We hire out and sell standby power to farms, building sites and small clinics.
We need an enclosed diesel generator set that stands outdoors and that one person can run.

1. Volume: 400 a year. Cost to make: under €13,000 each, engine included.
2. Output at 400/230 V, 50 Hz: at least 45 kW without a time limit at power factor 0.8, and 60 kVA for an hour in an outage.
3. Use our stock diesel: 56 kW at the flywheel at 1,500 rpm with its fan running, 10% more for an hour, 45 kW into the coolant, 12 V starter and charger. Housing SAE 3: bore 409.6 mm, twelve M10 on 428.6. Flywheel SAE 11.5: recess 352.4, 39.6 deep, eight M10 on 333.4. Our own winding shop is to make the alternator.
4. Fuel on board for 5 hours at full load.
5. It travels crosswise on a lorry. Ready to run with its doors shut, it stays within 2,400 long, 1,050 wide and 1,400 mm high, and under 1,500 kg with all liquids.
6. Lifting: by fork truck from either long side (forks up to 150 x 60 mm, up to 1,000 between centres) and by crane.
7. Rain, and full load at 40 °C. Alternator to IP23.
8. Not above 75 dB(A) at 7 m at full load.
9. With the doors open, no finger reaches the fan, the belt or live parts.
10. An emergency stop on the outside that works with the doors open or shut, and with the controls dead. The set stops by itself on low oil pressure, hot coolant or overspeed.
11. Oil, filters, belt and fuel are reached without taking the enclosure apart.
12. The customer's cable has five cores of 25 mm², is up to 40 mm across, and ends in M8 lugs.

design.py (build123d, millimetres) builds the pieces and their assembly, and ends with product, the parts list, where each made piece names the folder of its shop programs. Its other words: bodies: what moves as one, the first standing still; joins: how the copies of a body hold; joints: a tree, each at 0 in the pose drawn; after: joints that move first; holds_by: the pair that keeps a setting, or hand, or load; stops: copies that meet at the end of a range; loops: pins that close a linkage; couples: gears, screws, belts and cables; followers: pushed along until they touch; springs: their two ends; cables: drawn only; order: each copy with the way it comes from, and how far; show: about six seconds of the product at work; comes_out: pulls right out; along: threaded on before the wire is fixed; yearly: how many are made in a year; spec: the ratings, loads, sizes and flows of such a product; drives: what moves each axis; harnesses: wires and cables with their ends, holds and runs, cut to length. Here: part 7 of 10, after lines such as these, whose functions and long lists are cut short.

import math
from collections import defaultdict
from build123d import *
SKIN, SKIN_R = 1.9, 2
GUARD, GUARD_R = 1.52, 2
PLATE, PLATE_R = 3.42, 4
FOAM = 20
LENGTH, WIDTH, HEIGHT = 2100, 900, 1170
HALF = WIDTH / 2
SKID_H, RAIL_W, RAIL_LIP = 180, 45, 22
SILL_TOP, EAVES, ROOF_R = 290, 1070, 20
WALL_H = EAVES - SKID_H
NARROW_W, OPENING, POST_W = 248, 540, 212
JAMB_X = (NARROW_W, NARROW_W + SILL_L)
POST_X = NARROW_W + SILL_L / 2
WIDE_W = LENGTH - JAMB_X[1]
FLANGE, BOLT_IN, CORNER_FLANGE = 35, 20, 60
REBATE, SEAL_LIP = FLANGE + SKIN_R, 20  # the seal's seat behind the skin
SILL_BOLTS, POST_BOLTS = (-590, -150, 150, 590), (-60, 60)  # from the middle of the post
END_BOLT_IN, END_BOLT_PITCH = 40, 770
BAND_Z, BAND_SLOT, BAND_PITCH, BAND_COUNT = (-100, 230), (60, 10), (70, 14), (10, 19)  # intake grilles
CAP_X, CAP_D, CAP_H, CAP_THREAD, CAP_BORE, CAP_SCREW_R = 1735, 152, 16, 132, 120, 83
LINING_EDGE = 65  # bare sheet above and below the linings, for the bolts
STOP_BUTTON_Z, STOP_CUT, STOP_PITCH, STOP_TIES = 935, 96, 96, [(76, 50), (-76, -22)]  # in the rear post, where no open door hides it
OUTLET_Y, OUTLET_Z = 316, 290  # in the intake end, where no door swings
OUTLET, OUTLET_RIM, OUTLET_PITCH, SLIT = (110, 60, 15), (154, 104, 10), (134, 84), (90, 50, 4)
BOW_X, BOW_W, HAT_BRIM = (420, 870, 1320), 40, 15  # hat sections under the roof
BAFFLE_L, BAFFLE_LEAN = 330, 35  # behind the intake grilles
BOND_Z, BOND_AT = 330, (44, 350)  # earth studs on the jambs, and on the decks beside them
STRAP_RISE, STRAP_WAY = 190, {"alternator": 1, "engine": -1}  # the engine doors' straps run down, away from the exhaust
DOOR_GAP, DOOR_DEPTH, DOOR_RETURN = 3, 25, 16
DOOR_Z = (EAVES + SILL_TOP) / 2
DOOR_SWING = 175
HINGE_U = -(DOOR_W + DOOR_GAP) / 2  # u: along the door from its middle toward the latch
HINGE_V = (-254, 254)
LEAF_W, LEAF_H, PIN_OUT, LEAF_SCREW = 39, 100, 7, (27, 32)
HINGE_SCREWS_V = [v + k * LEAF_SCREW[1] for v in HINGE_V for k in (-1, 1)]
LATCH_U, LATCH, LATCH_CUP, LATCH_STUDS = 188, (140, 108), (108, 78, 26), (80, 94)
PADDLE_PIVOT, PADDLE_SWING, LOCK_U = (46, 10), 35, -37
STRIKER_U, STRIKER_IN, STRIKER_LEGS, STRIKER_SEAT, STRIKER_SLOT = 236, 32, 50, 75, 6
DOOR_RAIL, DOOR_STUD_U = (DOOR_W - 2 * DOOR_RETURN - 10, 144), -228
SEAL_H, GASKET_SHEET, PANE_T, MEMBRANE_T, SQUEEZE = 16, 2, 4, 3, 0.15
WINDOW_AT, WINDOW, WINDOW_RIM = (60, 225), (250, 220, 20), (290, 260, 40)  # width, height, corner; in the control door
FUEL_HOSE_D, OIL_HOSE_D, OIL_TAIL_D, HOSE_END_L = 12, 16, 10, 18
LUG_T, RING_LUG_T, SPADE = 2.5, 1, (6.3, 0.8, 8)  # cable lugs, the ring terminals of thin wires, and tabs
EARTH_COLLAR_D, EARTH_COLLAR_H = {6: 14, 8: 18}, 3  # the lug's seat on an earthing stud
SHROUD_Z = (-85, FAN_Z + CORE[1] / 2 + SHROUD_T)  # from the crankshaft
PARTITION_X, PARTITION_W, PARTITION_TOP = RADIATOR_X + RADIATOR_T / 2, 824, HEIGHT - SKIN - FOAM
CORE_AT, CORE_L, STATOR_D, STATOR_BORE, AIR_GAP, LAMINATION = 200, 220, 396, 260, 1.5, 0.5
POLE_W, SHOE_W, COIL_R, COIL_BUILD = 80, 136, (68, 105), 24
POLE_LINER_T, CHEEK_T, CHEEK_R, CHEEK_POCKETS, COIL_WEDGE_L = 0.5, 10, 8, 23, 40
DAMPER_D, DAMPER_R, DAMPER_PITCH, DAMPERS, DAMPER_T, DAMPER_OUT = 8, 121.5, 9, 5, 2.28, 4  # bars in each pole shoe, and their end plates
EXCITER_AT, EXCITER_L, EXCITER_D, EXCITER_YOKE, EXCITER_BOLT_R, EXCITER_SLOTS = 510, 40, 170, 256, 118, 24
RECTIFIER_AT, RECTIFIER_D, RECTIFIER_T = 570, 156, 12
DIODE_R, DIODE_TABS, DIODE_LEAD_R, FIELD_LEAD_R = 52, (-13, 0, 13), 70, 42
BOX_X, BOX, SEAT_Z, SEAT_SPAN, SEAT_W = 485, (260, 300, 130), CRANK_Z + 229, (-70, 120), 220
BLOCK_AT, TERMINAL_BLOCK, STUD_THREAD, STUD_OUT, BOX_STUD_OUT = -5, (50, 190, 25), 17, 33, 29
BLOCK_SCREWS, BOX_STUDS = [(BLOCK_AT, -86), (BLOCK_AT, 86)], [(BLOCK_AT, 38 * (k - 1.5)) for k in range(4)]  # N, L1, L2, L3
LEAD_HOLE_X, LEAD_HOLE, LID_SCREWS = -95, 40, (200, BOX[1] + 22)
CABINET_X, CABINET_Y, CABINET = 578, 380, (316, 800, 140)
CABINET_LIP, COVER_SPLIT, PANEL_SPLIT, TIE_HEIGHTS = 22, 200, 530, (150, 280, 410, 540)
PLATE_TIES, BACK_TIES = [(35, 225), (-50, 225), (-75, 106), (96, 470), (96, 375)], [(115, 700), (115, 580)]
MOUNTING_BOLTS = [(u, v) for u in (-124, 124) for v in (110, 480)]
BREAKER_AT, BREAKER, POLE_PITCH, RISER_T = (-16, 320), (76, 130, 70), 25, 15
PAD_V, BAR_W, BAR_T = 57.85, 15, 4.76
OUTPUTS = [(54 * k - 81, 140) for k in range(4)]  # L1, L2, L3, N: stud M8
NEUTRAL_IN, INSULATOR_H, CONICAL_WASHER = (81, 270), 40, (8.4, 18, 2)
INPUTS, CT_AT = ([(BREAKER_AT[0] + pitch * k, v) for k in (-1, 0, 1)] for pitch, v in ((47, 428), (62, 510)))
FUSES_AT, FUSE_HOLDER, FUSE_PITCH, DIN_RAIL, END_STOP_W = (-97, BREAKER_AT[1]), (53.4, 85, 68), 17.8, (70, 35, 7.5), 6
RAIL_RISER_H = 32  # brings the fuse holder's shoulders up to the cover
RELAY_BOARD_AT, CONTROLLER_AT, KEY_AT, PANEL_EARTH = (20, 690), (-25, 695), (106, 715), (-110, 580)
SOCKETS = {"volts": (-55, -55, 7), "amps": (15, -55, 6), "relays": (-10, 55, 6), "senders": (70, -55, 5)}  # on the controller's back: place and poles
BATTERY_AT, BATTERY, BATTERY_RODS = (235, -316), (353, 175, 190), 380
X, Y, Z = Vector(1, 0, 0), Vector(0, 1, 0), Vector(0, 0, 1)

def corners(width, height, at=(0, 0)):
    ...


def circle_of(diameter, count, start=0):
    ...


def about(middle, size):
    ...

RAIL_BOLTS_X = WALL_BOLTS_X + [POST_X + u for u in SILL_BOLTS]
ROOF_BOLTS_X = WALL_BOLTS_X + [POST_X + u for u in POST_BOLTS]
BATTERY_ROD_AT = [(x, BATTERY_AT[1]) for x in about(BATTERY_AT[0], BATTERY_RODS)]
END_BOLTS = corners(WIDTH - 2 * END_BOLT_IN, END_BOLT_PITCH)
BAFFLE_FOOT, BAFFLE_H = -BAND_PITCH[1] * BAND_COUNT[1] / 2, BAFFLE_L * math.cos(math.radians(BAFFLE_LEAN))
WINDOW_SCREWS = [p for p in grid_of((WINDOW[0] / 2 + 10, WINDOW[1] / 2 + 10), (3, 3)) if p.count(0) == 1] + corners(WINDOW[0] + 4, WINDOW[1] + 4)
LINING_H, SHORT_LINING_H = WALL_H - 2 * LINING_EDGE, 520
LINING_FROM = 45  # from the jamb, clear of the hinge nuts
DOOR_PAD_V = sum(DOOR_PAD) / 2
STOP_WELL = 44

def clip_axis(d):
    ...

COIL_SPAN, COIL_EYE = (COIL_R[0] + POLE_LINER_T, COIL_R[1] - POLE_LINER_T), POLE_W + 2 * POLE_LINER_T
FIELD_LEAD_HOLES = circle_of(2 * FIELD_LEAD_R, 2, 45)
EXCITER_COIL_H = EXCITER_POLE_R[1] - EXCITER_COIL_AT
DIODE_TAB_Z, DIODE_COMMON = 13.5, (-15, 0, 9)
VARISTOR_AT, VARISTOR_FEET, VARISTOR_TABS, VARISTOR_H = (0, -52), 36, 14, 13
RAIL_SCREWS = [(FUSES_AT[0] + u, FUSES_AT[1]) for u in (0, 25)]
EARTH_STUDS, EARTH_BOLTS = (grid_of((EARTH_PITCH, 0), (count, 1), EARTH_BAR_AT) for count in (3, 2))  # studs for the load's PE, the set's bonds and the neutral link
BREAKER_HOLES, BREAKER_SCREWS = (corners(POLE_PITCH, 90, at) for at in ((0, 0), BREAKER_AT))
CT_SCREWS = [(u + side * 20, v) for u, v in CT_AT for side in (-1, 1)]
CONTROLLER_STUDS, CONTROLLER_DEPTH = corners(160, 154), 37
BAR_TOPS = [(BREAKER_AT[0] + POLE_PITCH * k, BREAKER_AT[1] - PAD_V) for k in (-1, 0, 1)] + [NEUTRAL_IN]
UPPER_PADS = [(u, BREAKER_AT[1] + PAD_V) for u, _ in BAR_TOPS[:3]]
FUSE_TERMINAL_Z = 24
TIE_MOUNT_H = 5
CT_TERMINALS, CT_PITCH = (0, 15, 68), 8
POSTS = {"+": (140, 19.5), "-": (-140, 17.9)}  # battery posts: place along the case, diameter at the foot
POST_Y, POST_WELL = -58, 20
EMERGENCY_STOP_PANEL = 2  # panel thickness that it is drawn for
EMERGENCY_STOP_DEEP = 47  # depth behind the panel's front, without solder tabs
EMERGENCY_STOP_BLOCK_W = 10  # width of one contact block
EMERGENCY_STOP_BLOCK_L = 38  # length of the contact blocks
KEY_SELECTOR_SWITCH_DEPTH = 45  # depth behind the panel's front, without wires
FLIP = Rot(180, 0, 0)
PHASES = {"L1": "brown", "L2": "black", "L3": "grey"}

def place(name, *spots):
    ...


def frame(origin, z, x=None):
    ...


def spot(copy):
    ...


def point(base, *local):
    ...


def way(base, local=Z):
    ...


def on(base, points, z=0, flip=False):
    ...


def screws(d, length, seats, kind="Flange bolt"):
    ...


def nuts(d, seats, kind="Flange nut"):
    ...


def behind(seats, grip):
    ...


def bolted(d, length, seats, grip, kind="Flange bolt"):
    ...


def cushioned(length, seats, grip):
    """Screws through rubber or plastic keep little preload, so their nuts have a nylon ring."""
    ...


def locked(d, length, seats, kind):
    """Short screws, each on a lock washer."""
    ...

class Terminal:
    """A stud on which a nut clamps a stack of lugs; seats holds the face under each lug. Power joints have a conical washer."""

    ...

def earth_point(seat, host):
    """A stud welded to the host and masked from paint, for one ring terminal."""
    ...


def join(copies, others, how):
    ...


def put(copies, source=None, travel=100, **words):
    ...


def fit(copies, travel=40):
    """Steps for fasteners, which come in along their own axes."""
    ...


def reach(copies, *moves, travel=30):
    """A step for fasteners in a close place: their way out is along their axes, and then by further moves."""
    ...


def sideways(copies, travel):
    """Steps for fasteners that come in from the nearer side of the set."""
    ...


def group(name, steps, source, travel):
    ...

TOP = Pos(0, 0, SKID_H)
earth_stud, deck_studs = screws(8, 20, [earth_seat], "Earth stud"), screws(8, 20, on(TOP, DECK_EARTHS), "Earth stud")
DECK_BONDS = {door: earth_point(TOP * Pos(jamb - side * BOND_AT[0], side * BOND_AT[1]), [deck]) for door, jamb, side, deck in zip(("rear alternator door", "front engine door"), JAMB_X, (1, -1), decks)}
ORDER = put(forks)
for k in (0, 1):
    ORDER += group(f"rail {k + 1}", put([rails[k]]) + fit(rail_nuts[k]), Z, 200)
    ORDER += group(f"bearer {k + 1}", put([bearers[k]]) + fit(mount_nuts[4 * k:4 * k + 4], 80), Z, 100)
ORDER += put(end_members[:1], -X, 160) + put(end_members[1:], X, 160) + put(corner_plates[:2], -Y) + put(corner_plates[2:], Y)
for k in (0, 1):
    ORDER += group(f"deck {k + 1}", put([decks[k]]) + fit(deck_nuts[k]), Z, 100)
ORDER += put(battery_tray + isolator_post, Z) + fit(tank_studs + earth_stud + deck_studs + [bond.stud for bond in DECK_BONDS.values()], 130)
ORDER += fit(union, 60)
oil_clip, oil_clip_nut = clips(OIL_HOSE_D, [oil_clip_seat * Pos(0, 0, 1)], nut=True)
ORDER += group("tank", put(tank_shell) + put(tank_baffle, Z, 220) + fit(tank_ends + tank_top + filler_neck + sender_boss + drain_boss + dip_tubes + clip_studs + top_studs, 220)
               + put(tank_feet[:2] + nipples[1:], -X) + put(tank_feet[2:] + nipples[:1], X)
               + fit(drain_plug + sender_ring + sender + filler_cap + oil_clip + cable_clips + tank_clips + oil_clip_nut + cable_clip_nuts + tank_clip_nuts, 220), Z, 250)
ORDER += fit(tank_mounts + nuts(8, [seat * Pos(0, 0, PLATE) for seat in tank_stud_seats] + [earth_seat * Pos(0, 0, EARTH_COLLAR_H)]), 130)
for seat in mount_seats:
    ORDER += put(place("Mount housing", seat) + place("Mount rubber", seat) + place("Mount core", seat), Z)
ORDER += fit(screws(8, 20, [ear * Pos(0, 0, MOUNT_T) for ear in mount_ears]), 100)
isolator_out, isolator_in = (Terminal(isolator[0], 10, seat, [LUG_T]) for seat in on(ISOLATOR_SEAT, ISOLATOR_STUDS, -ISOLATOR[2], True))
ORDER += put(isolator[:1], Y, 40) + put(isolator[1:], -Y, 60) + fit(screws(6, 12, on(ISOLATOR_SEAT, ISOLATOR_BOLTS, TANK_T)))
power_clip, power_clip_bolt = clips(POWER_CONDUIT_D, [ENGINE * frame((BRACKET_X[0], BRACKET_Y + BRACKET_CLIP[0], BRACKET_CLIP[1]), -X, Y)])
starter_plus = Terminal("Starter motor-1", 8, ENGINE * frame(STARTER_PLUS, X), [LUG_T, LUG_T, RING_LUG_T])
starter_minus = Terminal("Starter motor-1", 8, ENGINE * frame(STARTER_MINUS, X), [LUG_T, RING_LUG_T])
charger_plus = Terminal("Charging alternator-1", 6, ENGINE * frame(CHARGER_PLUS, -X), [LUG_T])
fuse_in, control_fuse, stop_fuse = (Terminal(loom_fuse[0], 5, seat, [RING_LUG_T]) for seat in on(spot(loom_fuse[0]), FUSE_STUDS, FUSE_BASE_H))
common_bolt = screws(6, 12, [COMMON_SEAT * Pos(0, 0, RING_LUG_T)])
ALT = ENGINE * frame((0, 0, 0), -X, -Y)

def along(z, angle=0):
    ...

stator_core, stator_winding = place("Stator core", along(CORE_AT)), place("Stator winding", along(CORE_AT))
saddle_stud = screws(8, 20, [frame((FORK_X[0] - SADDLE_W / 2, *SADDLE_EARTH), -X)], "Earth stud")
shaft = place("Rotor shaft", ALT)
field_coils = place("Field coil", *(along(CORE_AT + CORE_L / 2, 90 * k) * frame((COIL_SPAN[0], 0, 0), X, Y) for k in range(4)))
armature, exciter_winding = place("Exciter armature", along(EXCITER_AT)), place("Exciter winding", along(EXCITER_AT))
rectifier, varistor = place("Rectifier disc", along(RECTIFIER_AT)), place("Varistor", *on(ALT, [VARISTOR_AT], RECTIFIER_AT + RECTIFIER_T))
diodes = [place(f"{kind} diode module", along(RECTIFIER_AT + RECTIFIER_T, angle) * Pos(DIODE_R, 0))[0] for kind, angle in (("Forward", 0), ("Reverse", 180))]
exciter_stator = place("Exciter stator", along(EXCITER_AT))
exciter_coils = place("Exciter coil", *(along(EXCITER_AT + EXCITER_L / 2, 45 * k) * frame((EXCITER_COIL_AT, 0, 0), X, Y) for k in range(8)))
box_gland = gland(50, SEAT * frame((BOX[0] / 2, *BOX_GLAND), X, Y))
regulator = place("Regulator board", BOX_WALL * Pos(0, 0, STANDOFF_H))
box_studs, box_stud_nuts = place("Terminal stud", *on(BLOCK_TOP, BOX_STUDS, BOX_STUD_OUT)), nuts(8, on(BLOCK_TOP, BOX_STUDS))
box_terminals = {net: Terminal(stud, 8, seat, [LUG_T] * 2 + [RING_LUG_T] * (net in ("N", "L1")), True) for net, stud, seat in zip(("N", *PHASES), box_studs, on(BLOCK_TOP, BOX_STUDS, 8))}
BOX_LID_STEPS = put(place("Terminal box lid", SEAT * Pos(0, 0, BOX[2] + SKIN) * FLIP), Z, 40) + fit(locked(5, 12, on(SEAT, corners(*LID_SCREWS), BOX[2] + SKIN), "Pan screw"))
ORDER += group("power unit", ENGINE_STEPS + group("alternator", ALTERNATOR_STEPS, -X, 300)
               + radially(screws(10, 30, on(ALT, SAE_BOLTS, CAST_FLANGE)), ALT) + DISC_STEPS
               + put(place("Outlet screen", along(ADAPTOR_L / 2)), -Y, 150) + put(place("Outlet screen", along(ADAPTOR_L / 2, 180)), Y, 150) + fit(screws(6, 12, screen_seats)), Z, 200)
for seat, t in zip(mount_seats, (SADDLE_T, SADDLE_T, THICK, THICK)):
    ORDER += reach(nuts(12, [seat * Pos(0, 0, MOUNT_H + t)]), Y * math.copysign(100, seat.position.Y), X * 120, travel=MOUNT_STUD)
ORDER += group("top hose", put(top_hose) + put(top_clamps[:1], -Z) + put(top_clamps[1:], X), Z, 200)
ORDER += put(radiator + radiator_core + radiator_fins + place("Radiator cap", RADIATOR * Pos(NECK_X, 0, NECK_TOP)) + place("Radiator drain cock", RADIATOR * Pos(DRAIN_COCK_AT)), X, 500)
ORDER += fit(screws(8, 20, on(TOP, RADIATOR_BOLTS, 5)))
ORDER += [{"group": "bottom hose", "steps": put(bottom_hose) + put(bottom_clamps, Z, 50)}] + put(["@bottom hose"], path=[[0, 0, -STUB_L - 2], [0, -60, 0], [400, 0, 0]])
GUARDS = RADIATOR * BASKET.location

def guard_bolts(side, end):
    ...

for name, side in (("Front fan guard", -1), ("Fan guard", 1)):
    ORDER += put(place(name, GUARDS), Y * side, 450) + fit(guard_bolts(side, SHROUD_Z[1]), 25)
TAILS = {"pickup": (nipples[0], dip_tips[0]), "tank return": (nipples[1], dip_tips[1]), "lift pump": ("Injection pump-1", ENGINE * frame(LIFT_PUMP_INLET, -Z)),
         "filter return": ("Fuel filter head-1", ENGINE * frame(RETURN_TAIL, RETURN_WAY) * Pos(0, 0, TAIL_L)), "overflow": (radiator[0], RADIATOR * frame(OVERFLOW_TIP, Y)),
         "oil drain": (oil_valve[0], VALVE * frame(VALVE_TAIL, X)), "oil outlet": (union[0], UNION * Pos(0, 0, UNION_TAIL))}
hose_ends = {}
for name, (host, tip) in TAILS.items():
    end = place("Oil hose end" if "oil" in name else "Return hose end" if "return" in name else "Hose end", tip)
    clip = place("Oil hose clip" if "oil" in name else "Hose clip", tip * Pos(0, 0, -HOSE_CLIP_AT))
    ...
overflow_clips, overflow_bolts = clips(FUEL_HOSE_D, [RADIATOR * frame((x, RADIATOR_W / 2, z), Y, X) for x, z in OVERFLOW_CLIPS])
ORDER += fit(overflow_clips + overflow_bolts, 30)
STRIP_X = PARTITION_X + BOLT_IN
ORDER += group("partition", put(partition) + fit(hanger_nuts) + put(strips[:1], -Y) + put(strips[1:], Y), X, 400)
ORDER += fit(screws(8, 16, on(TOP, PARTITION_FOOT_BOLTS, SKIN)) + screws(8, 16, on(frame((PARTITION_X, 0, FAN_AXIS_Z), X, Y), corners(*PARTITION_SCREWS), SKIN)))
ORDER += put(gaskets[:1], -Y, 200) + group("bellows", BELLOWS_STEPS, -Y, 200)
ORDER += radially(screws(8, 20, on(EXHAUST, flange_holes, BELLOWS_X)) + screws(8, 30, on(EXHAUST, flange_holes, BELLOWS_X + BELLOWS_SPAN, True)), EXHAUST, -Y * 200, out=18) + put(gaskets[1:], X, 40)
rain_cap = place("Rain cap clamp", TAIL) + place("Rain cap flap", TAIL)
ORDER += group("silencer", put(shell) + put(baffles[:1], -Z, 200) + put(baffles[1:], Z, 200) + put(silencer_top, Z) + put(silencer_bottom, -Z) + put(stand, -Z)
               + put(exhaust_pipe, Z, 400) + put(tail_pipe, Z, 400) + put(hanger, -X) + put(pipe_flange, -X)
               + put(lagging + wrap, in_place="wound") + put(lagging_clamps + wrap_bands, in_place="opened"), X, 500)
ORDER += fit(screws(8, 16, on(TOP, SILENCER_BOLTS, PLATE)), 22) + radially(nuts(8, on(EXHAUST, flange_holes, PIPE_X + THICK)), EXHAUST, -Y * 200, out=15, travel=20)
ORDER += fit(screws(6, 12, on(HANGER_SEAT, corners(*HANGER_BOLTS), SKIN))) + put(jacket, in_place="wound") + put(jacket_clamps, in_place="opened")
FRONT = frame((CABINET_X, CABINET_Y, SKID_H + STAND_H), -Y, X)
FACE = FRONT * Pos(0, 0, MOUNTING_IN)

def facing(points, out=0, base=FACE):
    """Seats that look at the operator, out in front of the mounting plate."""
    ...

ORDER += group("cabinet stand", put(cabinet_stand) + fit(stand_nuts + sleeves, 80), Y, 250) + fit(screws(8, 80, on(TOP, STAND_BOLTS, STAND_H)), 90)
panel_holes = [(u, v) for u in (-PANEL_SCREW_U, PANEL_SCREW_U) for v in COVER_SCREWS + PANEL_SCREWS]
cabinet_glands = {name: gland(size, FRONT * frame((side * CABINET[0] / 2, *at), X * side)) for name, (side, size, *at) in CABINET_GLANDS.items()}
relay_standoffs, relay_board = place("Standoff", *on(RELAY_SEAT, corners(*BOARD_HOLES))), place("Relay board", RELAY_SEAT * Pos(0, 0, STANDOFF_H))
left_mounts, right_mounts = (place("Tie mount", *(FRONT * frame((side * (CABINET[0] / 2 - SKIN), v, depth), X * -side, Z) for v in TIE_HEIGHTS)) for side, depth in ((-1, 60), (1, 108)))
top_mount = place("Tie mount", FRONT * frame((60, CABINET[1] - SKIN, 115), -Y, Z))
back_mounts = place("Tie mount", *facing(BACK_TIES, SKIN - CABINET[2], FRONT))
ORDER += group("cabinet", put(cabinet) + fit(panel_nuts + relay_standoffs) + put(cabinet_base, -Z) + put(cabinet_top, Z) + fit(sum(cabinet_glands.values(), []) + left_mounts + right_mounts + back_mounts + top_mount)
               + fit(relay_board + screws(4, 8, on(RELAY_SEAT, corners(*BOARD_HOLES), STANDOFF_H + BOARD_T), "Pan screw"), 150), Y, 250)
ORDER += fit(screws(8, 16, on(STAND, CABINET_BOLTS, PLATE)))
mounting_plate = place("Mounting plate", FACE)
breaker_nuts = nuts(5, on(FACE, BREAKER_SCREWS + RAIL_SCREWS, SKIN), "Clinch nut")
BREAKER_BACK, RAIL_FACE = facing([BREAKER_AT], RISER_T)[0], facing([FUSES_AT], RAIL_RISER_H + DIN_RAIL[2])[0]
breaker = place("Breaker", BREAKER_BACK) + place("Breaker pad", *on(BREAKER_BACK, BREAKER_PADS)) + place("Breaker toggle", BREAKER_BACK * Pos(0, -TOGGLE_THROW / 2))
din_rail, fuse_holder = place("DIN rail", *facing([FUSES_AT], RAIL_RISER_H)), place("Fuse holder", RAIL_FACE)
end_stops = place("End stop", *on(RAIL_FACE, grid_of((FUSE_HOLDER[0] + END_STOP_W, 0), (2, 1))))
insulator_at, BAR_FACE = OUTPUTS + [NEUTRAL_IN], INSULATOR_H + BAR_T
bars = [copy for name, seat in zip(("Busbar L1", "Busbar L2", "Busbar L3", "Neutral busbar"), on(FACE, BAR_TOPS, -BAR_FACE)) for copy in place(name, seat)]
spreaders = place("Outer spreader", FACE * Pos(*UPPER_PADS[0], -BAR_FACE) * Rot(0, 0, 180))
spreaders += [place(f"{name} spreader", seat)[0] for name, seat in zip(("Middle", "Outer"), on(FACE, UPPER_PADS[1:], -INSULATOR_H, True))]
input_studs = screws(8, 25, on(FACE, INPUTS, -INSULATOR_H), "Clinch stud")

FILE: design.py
SPREADER_STEPS = []
for net, spreader, stud in zip(PHASES, spreaders, input_studs):
    join([stud], [spreader], "press")
    SPREADER_STEPS += group(f"spreader {net}", put([spreader]) + fit([stud]), Y, 100)
output_studs = place("Terminal stud", *facing(insulator_at, INSULATOR_H + STUD_OUT))

transformers, earth_bar, earth_studs = place("Current transformer", *facing(CT_AT)), place("Earth bar", FACE), screws(8, 25, on(FACE, EARTH_STUDS), "Clinch stud")
join(earth_studs, earth_bar, "press")
plate_mounts = place("Tie mount", *(seat * Rot(0, 0, 90) for seat in facing(PLATE_TIES[:3])), *facing(PLATE_TIES[3:]))
join(plate_mounts, mounting_plate, "glue")
ORDER += group("switchgear", put(mounting_plate) + fit(breaker_nuts + plate_mounts + place("Busbar insulator", *facing(insulator_at)) + screws(8, 12, on(FACE, insulator_at, SKIN)))
               + fit(transformers + locked(5, 12, on(FACE, CT_SCREWS, SKIN), "Pan screw"))
               + group("earth bar", put(earth_bar) + fit(earth_studs), Y, 100) + fit(bolted(6, 16, on(FACE, EARTH_BOLTS, SKIN), SKIN + BAR_T))
               + put(place("Rail riser", FACE), Y) + fit(din_rail + locked(5, 40, facing(RAIL_SCREWS, RAIL_RISER_H + 1), "Cap screw"), 70)
               + put(fuse_holder, -X) + put(end_stops[:1], X) + put(end_stops[1:], -X)
               + put(place("Breaker riser", *facing([BREAKER_AT])), Y) + put(breaker, Y) + fit(screws(5, 90, facing(BREAKER_SCREWS, RISER_T + BREAKER[2]), "Cap screw"), 100)
               + fit(output_studs) + put(bars, Y) + SPREADER_STEPS
               + fit(locked(6, 12, facing(BAR_TOPS[:3] + UPPER_PADS, BAR_FACE), "Cap screw"), 70), Y, 250)
plate_bolts = bolted(6, 12, facing(MOUNTING_BOLTS, 2 * SKIN - CABINET[2], FRONT), 2 * SKIN)
ORDER += fit(plate_bolts, 20)

# ---- Nuts that follow the wiring
inputs = {net: Terminal(stud, 8, seat, [LUG_T, RING_LUG_T], True) for net, stud, seat in zip(PHASES, input_studs, facing(INPUTS, BAR_FACE))}
inputs["N"] = Terminal(output_studs[4], 8, facing([NEUTRAL_IN], BAR_FACE)[0], [LUG_T, LUG_T, RING_LUG_T], True)
outputs = {net: Terminal(stud, 8, seat, [], True) for net, stud, seat in zip(inputs, output_studs, facing(OUTPUTS, BAR_FACE))}  # the load's lugs go straight onto the copper
load_earth, cabinet_earth, link_earth = (Terminal(stud, 8, seat, lugs, True) for stud, seat, lugs in zip(earth_studs, facing(EARTH_STUDS, BAR_T), ([], [LUG_T, RING_LUG_T], [LUG_T])))
saddle_earth, *deck_earths = (Terminal(stud, 8, spot(stud) * Pos(0, 0, EARTH_COLLAR_H), [LUG_T], True) for stud in saddle_stud + deck_studs)
power_terminals = [*box_terminals.values(), *inputs.values(), *outputs.values(), load_earth, cabinet_earth, link_earth]
ORDER += fit([copy for terminal in power_terminals for copy in (*terminal.washers, terminal.nut)], 130) + BOX_LID_STEPS
ORDER += sideways([charger_plus.nut], 25) + fit([fuse_in.nut, control_fuse.nut, stop_fuse.nut] + common_bolt + saddle_earth.washers + [saddle_earth.nut], 150)
ORDER += reach([terminal.washers[0] for terminal in deck_earths], -X * 150) + reach([terminal.nut for terminal in deck_earths], -X * 150)


def button(seat, name, head, panel):
    """A 22 mm device: it goes through the panel from the front; nut and contacts follow from behind."""
    front = place(f"{name} body", seat) + place(f"{name} {head}", seat)
    return put(front, way(seat), 80) + put(place(f"{name} nut", seat * Pos(0, 0, EMERGENCY_STOP_PANEL - panel)), way(seat, -Z), 40) + put(place(f"{name} contacts", seat), way(seat, -Z), 40)


KEY_SEAT = facing([KEY_AT], SKIN, FRONT)[0]
control_panel, controller = place("Control panel", FRONT), place("Controller", FRONT * Pos(*CONTROLLER_AT, -SKIN))
panel_earth = earth_point(FRONT * Pos(*PANEL_EARTH), control_panel)
ORDER += group("control panel", put(control_panel) + fit([panel_earth.stud, panel_earth.nut]) + put(controller, Y)
               + fit(nuts(5, on(FRONT * Pos(*CONTROLLER_AT), CONTROLLER_STUDS))) + button(KEY_SEAT, "Key switch", "key", SKIN), Y, 150)
join(["Key switch contacts-1"], ["Key switch body-1"], "press")  # its carrier latches on the barrel
ORDER += put(place("Breaker cover", FRONT) + place("Terminal cover", FRONT), Y) + fit(locked(5, 12, facing(panel_holes, SKIN, FRONT), "Pan screw"))


# ---- Canopy walls
def lined(name, panel, lining, more=(), travel=80):
    join(lining, panel, "glue")
    return [{"group": name, "steps": put(panel) + list(more) + fit(lining, travel)}]


def flange_seats(xs, side, z):
    return on(Pos(0, side * (HALF - BOLT_IN), z + SKIN), [(x, 0) for x in xs])


DOORS = {f"{where} {what} door": frame((jamb + toward * OPENING / 2, side * HALF, DOOR_Z), Y * -side, X * toward)
         for where, side in (("front", -1), ("rear", 1)) for what, jamb, toward in (("alternator", JAMB_X[0], 1), ("engine", JAMB_X[1], -1))}
STOP_SEAT = frame((POST_X, HALF, STOP_BUTTON_Z), Y, -X)
SEAL_SEATS, JAMB_EARTHS, WALL_BONDS = [], {}, {}
for where, side in (("Front", -1), ("Rear", 1)):
    inward = Y * -side
    sill, post = place("Sill", frame((POST_X, side * HALF, SKID_H), inward, X * side)), place(f"{where} post", frame((POST_X, side * HALF, DOOR_Z), inward, X * side))
    for what, jamb, toward, width, bay in (("narrow", JAMB_X[0], -1, NARROW_W, "alternator"), ("wide", JAMB_X[1], 1, WIDE_W, "engine")):
        panel = place(f"{where} {what} panel", frame((jamb, side * HALF, SKID_H), inward, X * side))
        corner_nuts = nuts(8, [frame((jamb + toward * (width - 2 * SKIN), side * (HALF - END_BOLT_IN), z), X * -toward) for z in about(SKID_H + WALL_H / 2, END_BOLT_PITCH)], "Weld nut")
        hinge_nuts = nuts(6, on(frame((jamb + toward * (LEAF_SCREW[0] - DOOR_GAP / 2), side * (HALF - SKIN), DOOR_Z), inward, X), [(0, v) for v in HINGE_SCREWS_V]), "Weld nut")
        join(corner_nuts + hinge_nuts, panel, "weld")
        door, lip = f"{where.lower()} {bay} door", frame((jamb - toward * (SEAL_LIP + SKIN_R) / 2, side * (HALF - REBATE - SKIN), 0), inward, Z)
        JAMB_EARTHS[door] = earth_point(lip * Pos(DOOR_Z + STRAP_RISE * STRAP_WAY[bay], 0), panel)
        if door in DECK_BONDS:
            WALL_BONDS[door] = earth_point(lip * Pos(BOND_Z, 0), panel)
        studs = [earths[door].stud for earths in (JAMB_EARTHS, WALL_BONDS) if door in earths]
        lining = place(f"{what.title()} lining", frame((jamb + toward * (width + LINING_FROM - 25) / 2, side * (HALF - SKIN), EAVES - LINING_EDGE - LINING_H / 2), inward, X))
        ORDER += lined(f"{where} {what} wall", panel, lining, fit(corner_nuts + hinge_nuts + studs)) + put([f"@{where} {what} wall"], Y * side)
        SEAL_SEATS.append(panel + sill + post)
    strikers = [door * Pos(STRIKER_U, 0) for name, door in DOORS.items() if name.startswith(where.lower())]
    brackets = place("Striker bracket", *strikers)
    if where == "Rear":
        lining = place("Short lining", frame((POST_X, HALF - SKIN, SILL_TOP + LINING_EDGE + SHORT_LINING_H / 2), inward, X))
    else:
        lining = place("Post lining", spot(post[0]) * Pos(0, 0, SKIN))
    join(brackets, post, "weld")
    post_seats = flange_seats([POST_X + u for u in POST_BOLTS], side, SILL_TOP)
    sill_nuts = nuts(8, behind(post_seats, 2 * SKIN), "Weld nut")
    join(sill_nuts, sill, "weld")
    ORDER += group(f"{where} sill", put(sill) + fit(sill_nuts), Y * side, 100) + reach(screws(8, 16, flange_seats(RAIL_BOLTS_X, side, SKID_H)), inward * 32, Z * 1000, travel=50)
    steps = put(brackets, inward)
    for k, seat in enumerate(strikers):
        legs = [(0, v) for v in about(0, STRIKER_LEGS)]
        striker = place("Striker", seat * Pos(0, 0, STRIKER_IN)) + nuts(6, on(seat, legs, STRIKER_SEAT, True) + on(seat, legs, STRIKER_SEAT + PLATE))
        steps += group(f"{where} striker {k + 1}", put(striker[:1]) + put(striker[1:3], inward, 40), Y * side, 120) + fit(striker[3:], 30)
    ORDER += lined(f"{where} post", post, lining, steps) + put([f"@{where} post"], Y * side, 150)
    ORDER += reach(screws(8, 16, post_seats), inward * 32, X * 300, Y * side * 150, travel=45)
ORDER += group("stop button", put(place("Stop button recess", STOP_SEAT)) + button(STOP_SEAT * Pos(0, 0, -STOP_WELL), "Stop button", "head", 2), Y, 120)
stop_mounts = place("Tie mount", *on(STOP_SEAT, STOP_TIES, -SKIN, True))
join(stop_mounts, ["Rear post-1"], "glue")
ORDER += fit(cushioned(16, on(STOP_SEAT, corners(STOP_PITCH, STOP_PITCH), 3), 3 + SKIN) + stop_mounts)
ORDER += fit([bond.nut for bond in (*DECK_BONDS.values(), *WALL_BONDS.values(), *JAMB_EARTHS.values())], 25)

# ---- Battery
clamp_z = SKIN + BATTERY[2]
ORDER += fit(place("Battery rod", *on(TOP, BATTERY_ROD_AT, 208))) + put(place("Battery", TOP * Pos(*BATTERY_AT, SKIN)), path=[[0, 0, 380], [0, 18, 0], [-450, 0, 0]])
ORDER += fit(place("Battery clamp", TOP * Pos(*BATTERY_AT, clamp_z)) + nuts(8, on(TOP, BATTERY_ROD_AT, clamp_z + SKIN)))

post_clamps = [copy for name, (x, _) in zip(("Plus post clamp", "Minus post clamp"), POSTS.values()) for copy in place(name, TOP * Pos(*BATTERY_AT) * Pos(x, POST_Y, clamp_z - POST_WELL))]
join(post_clamps, ["Battery-1"], "clamp")
post_boot = place("Post boot", spot(post_clamps[0]))
join(post_boot, post_clamps[:1], "press")
ORDER += fit(post_clamps[:1] + post_boot + post_clamps[1:], 50) + sideways([starter_plus.nut, starter_minus.nut], 20) + reach([isolator_in.nut, isolator_out.nut], Z * 300, travel=25)

# ---- Roof and ends
ENDS = (("Intake", 0, 1), ("Discharge", LENGTH, -1))
roof, roof_ends = place("Roof", Pos(0, 0, EAVES)), place("Roof end", *(frame((x, 0, EAVES), X * inward, Y * inward) for _, x, inward in ENDS))
join(roof_ends, roof, "weld")
CAP = Pos(CAP_X, 0, HEIGHT)
roof_seats = [seat for side in (-1, 1) for seat in flange_seats(ROOF_BOLTS_X, side, EAVES)]
roof_nuts = nuts(8, roof_seats, "Weld nut")
roof_cap = place("Roof cap collar", CAP) + cushioned(12, on(CAP, circle_of(2 * CAP_SCREW_R, 6, 30), 2), 2 + SKIN) + place("Roof cap", CAP)
join(roof, roof_nuts, "weld")
CEILING = Pos(0, 0, HEIGHT - SKIN) * FLIP
bows = place("Roof bow", *(CEILING * Pos(x, 0, FOAM) * FLIP * Rot(0, 0, 90) for x in BOW_X))
join(bows, roof, "weld")
roof_lining = place("Roof lining", CEILING) + place("Roof pad", *on(CEILING, [(x - (BOW_X[1] - BOW_X[0]) / 2, 0) for x in BOW_X]))
eaves_seals = place("Eaves seal", *(frame((STRIP_X + side * FOAM / 2, side * (HALF - SKIN), EAVES + SKIN), X * -side, Y * -side) for side in (-1, 1)))
join(eaves_seals, roof, "glue")
ORDER += lined("roof", roof, roof_lining, put(bows, -Z, 150) + fit(roof_nuts) + put(roof_ends[:1], -X) + put(roof_ends[1:], X) + fit(roof_cap)
               + put(eaves_seals[:1], Y) + put(eaves_seals[1:], -Y))
ORDER += put(["@roof"], Z, 200) + put(rain_cap, Z)
for bolt in screws(8, 16, behind(roof_seats, 2 * SKIN)):  # through the engine doors' openings, or from the open ends
    at = spot(bolt).position
    inward = Y * -math.copysign(1, at.Y)
    by_door = JAMB_X[0] < at.X < PARTITION_X
    ORDER += reach([bolt], inward * 55, *([X * (JAMB_X[1] - OPENING / 2 - at.X), -Z * 30, inward * -150] if by_door else [X * math.copysign(300, at.X - POST_X)]))
OUTLET_SEAT = frame((0, OUTLET_Y, OUTLET_Z), -X, -Y)
pressed = MEMBRANE_T * (1 - SQUEEZE)
outlet = place("Outlet membrane", OUTLET_SEAT) + place("Outlet frame", OUTLET_SEAT * Pos(0, 0, pressed))
outlet += cushioned(16, on(OUTLET_SEAT, corners(*OUTLET_PITCH), pressed + SKIN), pressed + 2 * SKIN)
for name, x, inward in ENDS:
    end = frame((x, 0, SKID_H + WALL_H / 2), X * inward, Y * inward)
    panel = place(f"{name} end panel", end)
    chutes = place("Rain baffle", *(end * Pos(0, z + BAFFLE_FOOT, SKIN) * Rot(BAFFLE_LEAN, 180, 0) * Pos(0, 0, -GUARD) for z in BAND_Z if name == "Intake"))
    join(chutes, panel, "weld")
    ORDER += lined(f"{name} end", panel, place(f"{name} lining", end * Pos(0, 0, SKIN)), put(chutes, X) + fit(outlet) if chutes else (), 220) + put([f"@{name} end"], X * -inward, 220)
    ORDER += fit(screws(8, 16, on(end, END_BOLTS, flip=True)))

# ---- The belt guards go in and out through the engine doors, for a change of belt
for name, side in (("Front belt guard", -1), ("Rear belt guard", 1)):
    ORDER += put(place(name, GUARDS), path=[[0, side * 110, 0], [-170, 0, 0], [0, side * 300, 0]])
    for bolt in guard_bolts(side, SHROUD_Z[0]):
        ORDER += reach([bolt], Y * (side * (HALF - 100) - spot(bolt).position.Y), -X * 250, Y * side * 200, travel=20)

# ---- Doors
DOOR_BODIES, DOOR_EARTHS, DOOR_JOINTS, DOOR_STOPS = {}, {}, [], []
for (name, base), seal_seats in zip(DOORS.items(), SEAL_SEATS):
    is_control = name == "rear alternator door"
    out = way(base, -Z)
    seal = place("Door seal", base * Pos(0, 0, REBATE))
    join(seal, seal_seats, "glue")
    door = place("Control door" if is_control else "Door", base)
    lining = place("Door lining", base * Pos(0, -DOOR_PAD_V, SKIN)) + place("Control door lining" if is_control else "Door lining", base * Pos(0, DOOR_PAD_V, SKIN))
    rail = place("Door rail", base * Pos(0, 0, SKIN + FOAM) * FLIP)
    earth = DOOR_EARTHS[name] = earth_point(base * Pos(DOOR_STUD_U, 0, SKIN + FOAM), rail)
    join(rail, door, "weld")
    latch = base * Pos(LATCH_U, 0)
    latch_pan, paddle, lock = place("Latch pan", latch), place("Latch paddle", latch), place("Latch lock", latch * Pos(LOCK_U, 0))
    fittings = nuts(5, on(latch, corners(*LATCH_STUDS), SKIN))
    if is_control:
        glass, seat = base * Pos(*WINDOW_AT) * FLIP, GASKET_SHEET * (1 - SQUEEZE)
        fittings += place("Window gasket", glass) + place("Window pane", glass * Pos(0, 0, seat)) + place("Window frame", glass * Pos(0, 0, seat + PANE_T))
        fittings += cushioned(20, on(glass, WINDOW_SCREWS, seat + PANE_T + SKIN), seat + PANE_T + 2 * SKIN)
    hinges = on(base, [(HINGE_U, v) for v in HINGE_V])
    frame_leaves, door_leaves = place("Hinge frame leaf", *hinges), place("Hinge door leaf", *hinges)
    frame_seats, door_seats = [on(base, [(u, v) for v in HINGE_SCREWS_V], -PIN_OUT, True) for u in about(HINGE_U, 2 * LEAF_SCREW[0])]
    frame_screws, door_screws = screws(6, 16, frame_seats, "Countersunk screw"), bolted(6, 16, door_seats, PIN_OUT + SKIN, "Countersunk screw")
    steps = put(rail, way(base)) + fit([earth.stud, earth.nut])
    steps += put(latch_pan + paddle + lock, path=[way(base, -Z * 30), way(base, -X * 12), way(base, -Z * 60)]) + fit(fittings[:4]) + fit(fittings[4:])
    for leaves in zip(frame_leaves, door_leaves):
        steps += put(list(leaves), out)
    ORDER += put(seal, out) + lined(name, door, lining, steps + fit(door_screws))
    hooked_in = {"at": point(base, STRIKER_U, 0, 0), "axis": way(base, -Y), "angle": 4}  # the latch goes behind the striker first
    ORDER += put([f"@{name}"], turn=hooked_in, path=[way(base, -X * 16), way(base, -Z * 120)]) + fit(frame_screws, 25)
    axis = {"at": point(base, HINGE_U, 0, -PIN_OUT), "axis": way(base, Y)}
    handle = name.replace("door", "paddle")
    DOOR_BODIES |= {name: door + rail + [earth.stud, earth.nut] + lining + latch_pan + lock + fittings + door_leaves + door_screws, handle: paddle}
    DOOR_JOINTS += [{"name": name, "type": "hinge", "on": "frame", "moves": name, **axis, "range": [0, DOOR_SWING], "after": {handle: PADDLE_SWING}, "holds_by": "hand"},
                    {"name": handle, "type": "hinge", "on": name, "moves": handle, "at": point(latch, PADDLE_PIVOT[0], 0, PADDLE_PIVOT[1]), "axis": way(base, -Y),
                     "range": [0, PADDLE_SWING], "holds_by": latch_pan + paddle}]
    DOOR_STOPS += [{"joint": name, "at": DOOR_SWING, "between": [door_leaves[0], frame_leaves[0]]}, *({"joint": handle, "at": at, "between": paddle + latch_pan} for at in (0, PADDLE_SWING))]


# ======== Hoses and wiring

def hose_end(name):
    host, tip = TAILS[name]
    return {"on": host, "drawn": hose_ends[name], "by": "fitting", "at": point(tip, 0, 0, 0), "out": way(tip)}


def held(clip):
    d = int(clip.split()[-1].split("-")[0])
    return {"by": clip, "at": point(spot(clip), *clip_axis(d)), "along": way(spot(clip), Y)}


def open_end(clip, onward):
    """A hose that ends a little way past its last clip."""
    return {"by": "open", "at": list(Vector(held(clip)["at"]) + onward), "out": list(-onward.normalized())}


def hose_line(name, kind, d, ends, run, holds=()):
    return {"name": name, "after": overflow_bolts[-1], "ends": dict(zip("ab", ends)), "holds": {clip: held(clip) for clip in holds}, "runs": [["a", *run, "b"]],
            "cables": [{"kind": kind, "d": d, "from": "a", "to": "b"}]}


HARNESSES = [
    hose_line("Fuel feed", "black NBR fuel hose", FUEL_HOSE_D, (hose_end("pickup"), hose_end("lift pump")), [475, [1390, 320, 300], [1395, 260, 480]]),
    hose_line("Fuel return", "violet PU fuel hose", FUEL_HOSE_D, (hose_end("filter return"), hose_end("tank return")), [610, [1030, 205, 620], [1020, 205, 400], [1045, 200, 275]]),
    hose_line("Oil drain", "black NBR oil hose", OIL_HOSE_D, (hose_end("oil drain"), hose_end("oil outlet")), [405, [1290, -175, 230], [1333, -90, 170], oil_clip[0], 325], oil_clip),
    hose_line("Radiator overflow", "black EPDM coolant hose", FUEL_HOSE_D, (hose_end("overflow"), open_end(overflow_clips[1], Z * -260)),
              [415, [CAP_X, 270, 1065], overflow_clips[0], 405, overflow_clips[1], 262], overflow_clips),
]


def wire_end(copy, by, base, at, out, row=None, **words):
    return {"on": copy, "by": by, "at": point(base, *at), "out": way(base, Vector(out).normalized()), **({"row": way(base, row)} if row else {}), **words}


def spade_end(copy, at, out, row=None, **words):
    return wire_end(copy, "spade 6.3", spot(copy), at, out, row, **words)


def ring_lug(terminal, level, out, **words):
    """The lug at this level of a terminal's stack."""
    seat = terminal.seats[level]
    return wire_end(terminal.stud, f"ring M{terminal.d}", Pos(), seat.position, out, Vector(way(seat)), **words)


def board_end(board, ref):
    return {"board": board[0], "ref": ref}


def controller_plug(socket):
    u, v, poles = SOCKETS[socket]
    return wire_end(controller[0], f"pluggable 5.08 {poles}", spot(controller[0]), (u, v, CONTROLLER_DEPTH), Z, X, keyed="coding pins")


def breakout(at, onward, base=Pos()):
    return {"at": point(base, *at), "along": way(base, Vector(onward).normalized())}


def tied(mount, d, **words):
    return {"tie": mount, **breakout((0, 0, TIE_MOUNT_H + d / 2), Y, spot(mount)), **words}


def tie_row(mounts, d, name="tie"):
    return {f"{name} {k + 1}": tied(mount, d) for k, mount in enumerate(mounts)}


def gripped(parts):
    """The hold that a gland gives."""
    return {"by": parts[0], **breakout((0, 0, 12), Z, spot(parts[0]))}


def covered(cover, *runs):
    return [{"via": via, "cover": cover} for via in runs]


def harness(name, after, ends, holds, runs, wires):
    HARNESSES.append({"name": name, "after": after, "ends": ends, "holds": holds, "runs": runs, "wires": wires})


def link(name, after, ends, run, net, wire, amps, **holds):
    """A harness of one wire."""
    harness(name, after, dict(zip("ab", ends)), holds, [["a", *run, "b"]], [[net, "a.1", "b.1", wire, amps]])


LINES = {**PHASES, "N": "blue"}
LOAD_AMPS, FIELD_AMPS, EXCITER_AMPS = 99, 22, 1.5
POWER_WIRE, ROTOR_WIRE, EXCITER_WIRE, EARTH_WIRE = "25 mm2 silicone", "2.5 mm2 PTFE", "0.75 mm2 silicone", "16 mm2 flex green-yellow"
STRAP_WIRE = "6 mm2 flex green-yellow"
WIRED = plate_bolts[-1]  # the step after which the cabinet and the engine are wired

# ---- Rotor: each phase of the exciter has a tail to both diode modules, which feed the four field coils in series.
# All coils of a field are wound alike. They are linked finish to finish and start to start, so that north and south poles alternate.
COIL_END_Z, COIL_TAIL = CORE_AT + CORE_L + DAMPER_T + CHEEK_T + COIL_BUILD / 2, 25
LAYER = {"start": -1, "finish": 1}  # a coil starts in its innermost layer and finishes in its outermost


def field_tail(pole, end, aside=0):
    return wire_end(field_coils[pole], "lead", along(COIL_END_Z + 8 * LAYER[end], 90 * pole), (COIL_SPAN[0], aside, 0), -X)


for side, (module, sign, colour) in enumerate(zip(diodes, "+-", ("red", "black"))):
    base, pole = along(0, 180 * side), side + 1
    for phase, y in zip("UVW", DIODE_TABS):
        link(f"Exciter tail {phase}{sign}", "@rectifier", (wire_end(exciter_winding[0], "lead", base, (DIODE_LEAD_R, y, RECTIFIER_AT - 2), Z),
                                                           wire_end(module, "solder", spot(module), (SPADE[0] / 2, y, DIODE_TAB_Z), X)),
             [38, point(base, DIODE_LEAD_R, y, RECTIFIER_AT + RECTIFIER_T)], phase, f"{ROTOR_WIRE} white", round(FIELD_AMPS / math.sqrt(3), 1))
    through = [point(base, *FIELD_LEAD_HOLES[0], z) for z in (RECTIFIER_AT + RECTIFIER_T, EXCITER_AT + EXCITER_L, EXCITER_AT)]
    link(f"Field lead {sign}", "@rectifier", (wire_end(module, "solder", spot(module), Vector(DIODE_COMMON) + Y * SPADE[0] / 2, Y),
                                              field_tail(pole, "start")),
         [138, *through, "band", 81], f"ROTOR{sign}", f"{ROTOR_WIRE} {colour}", FIELD_AMPS,
         band={"by": "tape", "on": shaft[0], **breakout((35.4, 0, EXCITER_AT - 30), Z, base * Rot(0, 0, 45))})
    link(f"Varistor lead {sign}", "@rectifier", (wire_end(module, "solder", spot(module), Vector(DIODE_COMMON) + Z * SPADE[1] / 2, Z),
                                                 wire_end(varistor[0], "solder", spot(varistor[0]), (about(0, VARISTOR_TABS)[1 - side], SPADE[0] / 2, VARISTOR_H + 3), Y)),
         [70], f"ROTOR{sign}", f"1 mm2 PTFE {colour}", 0)
for k, end in ((0, "finish"), (3, "start"), (2, "finish")):  # the current passes poles 1, 0, 3, 2
    link(f"Field link {k + 1}", "@rectifier", (field_tail(k, end, COIL_TAIL), field_tail((k + 1) % 4, end, -COIL_TAIL)),
         [68], f"POLE{k + 1}", f"{ROTOR_WIRE} white", FIELD_AMPS)


# ---- Stator, exciter field and voltage regulator
def exciter_tail(k, side, end):
    return wire_end(exciter_coils[k % 8], "lead", spot(exciter_coils[k % 8]), (12 * side, -EXCITER_L / 2 - 9 - 4 * LAYER[end], EXCITER_COIL_H), (side, 0, 1))

for k in range(2, 9):
    end = "start" if k % 2 else "finish"
    link(f"Exciter link {k - 1}", exciter_coils[-1], (exciter_tail(k, 1, end), exciter_tail(k + 1, -1, end)), [72], f"COIL{k - 1}", f"{EXCITER_WIRE} white", EXCITER_AMPS)
BUSH_X = BOX_X + LEAD_HOLE_X
harness("Stator leads", box_stud_nuts[-1],
        {"winding": wire_end(stator_winding[0], "lead", ALT, (0, 167, CORE_AT + CORE_L + 55), (0, 1, 1)),
         **{net: ring_lug(terminal, 0, (BUSH_X - BOX_X - 30, -y, 0)) for (net, terminal), (_, y) in zip(box_terminals.items(), BOX_STUDS)}},
        {"bush": breakout((BUSH_X + 4, 0, SEAT_Z + 5), Z)},
        [["winding", 74, "bush"], *(["bush", length, net] for net, length in zip(box_terminals, (105, 90, 90, 105)))],
        [[net, f"winding.{k + 1}", f"{net}.1", f"{POWER_WIRE} {colour}", LOAD_AMPS] for k, (net, colour) in enumerate(LINES.items())])
harness("Exciter field leads", box_stud_nuts[-1], {"first": exciter_tail(2, -1, "start"), "last": exciter_tail(1, 1, "start"), "regulator": board_end(regulator, "J2")},
        {"yoke": {"by": "tape", "on": exciter_stator[0], **breakout((124, 0, -2.5), X, along(EXCITER_AT, 67.5))}},
        [["first", 41, "yoke"], ["last", 41, "yoke"], *covered("sleeve", ["yoke", 305, [BUSH_X - 12, -5, SEAT_Z - 34], [BUSH_X - 12, -5, SEAT_Z + 8], [375, -70, 730], [385, -120, 736], "regulator"])],
        [["FIELD+", "first.1", "regulator.2", f"{EXCITER_WIRE} red", EXCITER_AMPS], ["FIELD-", "last.1", "regulator.1", f"{EXCITER_WIRE} black", EXCITER_AMPS]])
harness("Regulator supply", WIRED, {"N": ring_lug(box_terminals["N"], 2, -Y), "L1": ring_lug(box_terminals["L1"], 2, (-1, -1, 0)), "regulator": board_end(regulator, "J1")},
        {"fork": breakout((435, -75, 772), -X)},
        [["N", 85, [472, -88, 750], "fork"], ["L1", 85, [462, -45, 755], "fork"], *covered("sleeve", ["fork", 110, [385, -100, 772], "regulator"])],
        [[net, f"{net}.1", f"regulator.{pin}", f"1 mm2 silicone {LINES[net]}", 2] for net, pin in (("N", 1), ("L1", 2))])

# ---- From the terminal box through the current transformers to the breaker. The loop lets the engine shake.
CT_WINDOWS = [[point(spot(transformer), 0, v, 42) for v in (25, -15)] for transformer in transformers]
harness("Power cables", WIRED,
        {**{f"box {net}": ring_lug(terminal, 1, (BOX[0], -y, 0), fitted_in_place=True) for (net, terminal), (_, y) in zip(box_terminals.items(), BOX_STUDS)},
         **{net: ring_lug(terminal, 0, Z, fitted_in_place=True) for net, terminal in inputs.items()}},
        {"box": breakout((0, 0, -25), Z, spot(box_gland[0])), "box gland": gripped(box_gland), "clip": held(power_clip[0]),
         "cabinet gland": gripped(cabinet_glands["power"]), "cabinet": breakout((0, 0, -22), Z, spot(cabinet_glands["power"][0]))},
        [*([f"box {net}", length, "box"] for net, length in zip(box_terminals, (190, 160, 135, 116))),
         *covered("conduit 32", ["box", 38, "box gland", 835, [760, 110, 830], [820, 185, 900], [905, 255, 815], "clip",
                                 1080, [912, 262, 440], [840, 315, 310], [765, 362, 440], [790, 355, 600], [860, 340, 700], [880, 332, 780], [835, 330, 835], "cabinet gland", 35, "cabinet"]),
         *(["cabinet", length, *window, net] for net, window, length in zip(PHASES, CT_WINDOWS, (335, 275, 220))), ["cabinet", 350, [675, 340, 790], [675, 345, 700], "N"]],
        [[net, f"box {net}.1", f"{net}.1", f"{POWER_WIRE} {colour}", LOAD_AMPS] for net, colour in LINES.items()])

# ---- Earthing
link("Neutral link", WIRED, (ring_lug(inputs["N"], 1, (1, 0, -1)), ring_lug(link_earth, 0, X)), [240, [705, 330, 420]], "N>PE", EARTH_WIRE, 0)
link("Cabinet bond", WIRED, (ring_lug(cabinet_earth, 0, (-1, 0, -2)), ring_lug(deck_earths[1], 0, -X, fitted_in_place=True)),
     [195, [500, 268, 275], "gland", 325, [300, 258, 275], [225, 230, 235], [240, 195, 195]], "PE", EARTH_WIRE, 0, gland=gripped(cabinet_glands["earth"]))
link("Alternator bond", WIRED, (ring_lug(saddle_earth, 0, (0, -1, -1)), ring_lug(deck_earths[0], 0, X)), [188, [410, 138, 210]], "PE", EARTH_WIRE, 0)
for door, bond in WALL_BONDS.items():  # the serrated bolts bond the other panels and the roof to these two
    link(f"{door.split()[0].title()} canopy bond", stop_mounts[0], (ring_lug(bond, 0, -Z), ring_lug(DECK_BONDS[door], 0, way(DOORS[door], X - Z))), [175], "PE", STRAP_WIRE, 0)
for door, base in DOORS.items():  # each crosses its hinge along the axis
    up = Z * STRAP_WAY[door.split()[1]]
    link(f"{door.capitalize()} strap", stop_mounts[0], (ring_lug(JAMB_EARTHS[door], 0, Vector(way(base, X)) - up), ring_lug(DOOR_EARTHS[door], 0, up)), [230], "PE", STRAP_WIRE, 0)

# ---- The controller measures volts behind fuses of 2 A, and amps
TIE_SPAN = TIE_HEIGHTS[1] - TIE_HEIGHTS[0] + 1
for k, (net, run) in enumerate(zip(PHASES, ([61], [115, [520, 356, 642], [487, 360, 632]], [185, [565, 360, 636], [490, 366, 645], [467, 362, 632]]))):
    pole = wire_end(fuse_holder[0], "ferrule", RAIL_FACE, (FUSE_PITCH * (k - 1), FUSE_HOLDER[1] / 2, FUSE_TERMINAL_Z), Y)
    link(f"Fuse feed {net}", WIRED, (ring_lug(inputs[net], 1, (-1, 0, -1)), pole), run, net, f"1.5 mm2 600 V {PHASES[net]}", 0.1)
harness("Voltage sensing", WIRED,
        {"fuses": wire_end(fuse_holder[0], "ferrule", RAIL_FACE, (0, -FUSE_HOLDER[1] / 2, FUSE_TERMINAL_Z), -Y, X, pitch=FUSE_PITCH), "N": ring_lug(inputs["N"], 2, (-1, 0, -1)),
         "earth": ring_lug(cabinet_earth, 1, (-1, 0, 1)), "panel": ring_lug(panel_earth, 0, -Z), "controller": controller_plug("volts")},
        {"fork": breakout((452, 320, 462), -X), **tie_row(plate_mounts[:3], 3.7, "plate"), **tie_row(left_mounts, 9)},
        [["fuses", 80, "fork"], ["N", 76, "plate 1", 86, "plate 2", 85, "fork"], ["earth", 78, "plate 3", 110, [450, 315, 350], "tie 1", TIE_SPAN, "tie 2"],
         ["tie 4", 125, [440, 335, 815], [460, 360, 775], "panel"],
         *covered("spiral", ["fork", 70, "tie 2", TIE_SPAN, "tie 3", TIE_SPAN, "tie 4", 185, [450, 290, 850], [485, 295, 880], "controller"])],
        [*([f"{net}_FUSED", f"fuses.{k + 1}", f"controller.{2 * k + 1}", f"0.75 mm2 600 V {colour}", 0.1] for k, (net, colour) in enumerate(PHASES.items())),
         ["N", "N.1", "controller.7", "0.75 mm2 600 V blue", 0.1], ["PE", "earth.1", "panel.1", "2.5 mm2 green-yellow"]])
harness("Current sensing", WIRED,
        {**{net: wire_end(transformer, "ferrule", spot(transformer), CT_TERMINALS, Y, X, pitch=CT_PITCH) for net, transformer in zip(PHASES, transformers)}, "controller": controller_plug("amps")},
        {"fork": breakout((533, 338, 792), -Y)},
        [*covered("twisted", ["L1", 53, "fork"], ["L2", 50, "fork"], ["L3", 140, [600, 365, 812], [550, 362, 810], "fork"]),
         *covered("spiral", ["fork", 165, [540, 290, 815], [562, 298, 868], "controller"])],
        [[f"{net}_S{pin}", f"{net}.{pin}", f"controller.{2 * k + pin}", f"1.5 mm2 {colour}", 5] for k, net in enumerate(PHASES) for pin, colour in ((1, PHASES[net]), (2, "white"))])

# ---- 12 V controls, behind the relay board's fuse of 3 A
CONTROL_WIRES = {"SUPPLY": "red", "HALT": "violet", "SAFE": "orange", "FUSED": "brown", "GND": "black", "CRANK": "yellow"}
ENTRIES = {"upper": 1, "lower": -1}  # of a contact block
harness("Controller lead", WIRED, {"board": board_end(relay_board, "J4"), "controller": controller_plug("relays")}, {},
        covered("spiral", ["board", 145, [590, 275, 1018], [552, 295, 1005], "controller"]),
        [[net, f"board.{k + 1}", f"controller.{k + 1}", f"0.75 mm2 {colour}", 0.5] for k, (net, colour) in enumerate(CONTROL_WIRES.items())])
key_entries = {name: wire_end("Key switch contacts-1", "ferrule", KEY_SEAT, (0, side * 20, 8 - KEY_SELECTOR_SWITCH_DEPTH), Y * side) for name, side in ENTRIES.items()}
harness("Key switch lead", WIRED, {"board": board_end(relay_board, "J5"), **key_entries}, {"fork": breakout((684, 305, 1005), Y)},
        [*covered("sleeve", ["board", 95, [655, 265, 1010], "fork"]), ["fork", 55, "upper"], ["fork", 135, [700, 325, 970], [698, 325, 920], "lower"]],
        [["KEYED", "board.1", "upper.1", "0.75 mm2 red", 1], ["FUSED", "board.2", "lower.1", "0.75 mm2 brown", 1]])
opener, closer = ({name: wire_end("Stop button contacts-1", "ferrule", spot("Stop button contacts-1"), (u, side * EMERGENCY_STOP_BLOCK_L / 2, 8 - EMERGENCY_STOP_DEEP), Y * side, after=stop_mounts[0])
                   for name, side in ENTRIES.items()} for u in about(0, -EMERGENCY_STOP_BLOCK_W))  # the stop button's NC and NO blocks
harness("Stop button lead", WIRED, {"board": board_end(relay_board, "J6"), **opener},
        {"top": tied(top_mount[0], 9), "gland": gripped(cabinet_glands["stop"]), "wall": tied(stop_mounts[0], 9, after=stop_mounts[0]), "fork": breakout((845, 385, STOP_BUTTON_Z), (2, -1, 0))},
        [*covered("conduit 6", ["board", 110, "top", 118, "gland", 260, [805, 310, 1015], [818, 410, 1040], "wall", 102, [820, 425, 940], "fork"]),
         ["fork", 95, [868, 372, 980], "upper"], ["fork", 95, [868, 372, 890], "lower"]],
        [["KEYED", "board.1", "upper.1", "0.75 mm2 red", 0.5], ["SAFE", "board.2", "lower.1", "0.75 mm2 orange", 0.5]])
harness("Breaker release lead", WIRED, {"board": board_end(relay_board, "J7"), "release": wire_end(breaker[0], "lead", BREAKER_BACK, (-BREAKER[0] / 2, 10, 10), -X)},
        {**tie_row(back_mounts, 6), **tie_row(plate_mounts[3:], 6, "plate")},
        covered("sleeve", ["board", 135, [660, 252, 1005], "tie 1", 121, "tie 2", 140, [690, 295, 775], "plate 1", 96, "plate 2", 105, "release"]),
        [["SAFE", "board.1", "release.1", "0.75 mm2 600 V orange", 0.25], ["GND", "board.2", "release.2", "0.75 mm2 600 V black", 0.25]])

# ---- Engine loom and battery cables
harness("Engine loom", WIRED,
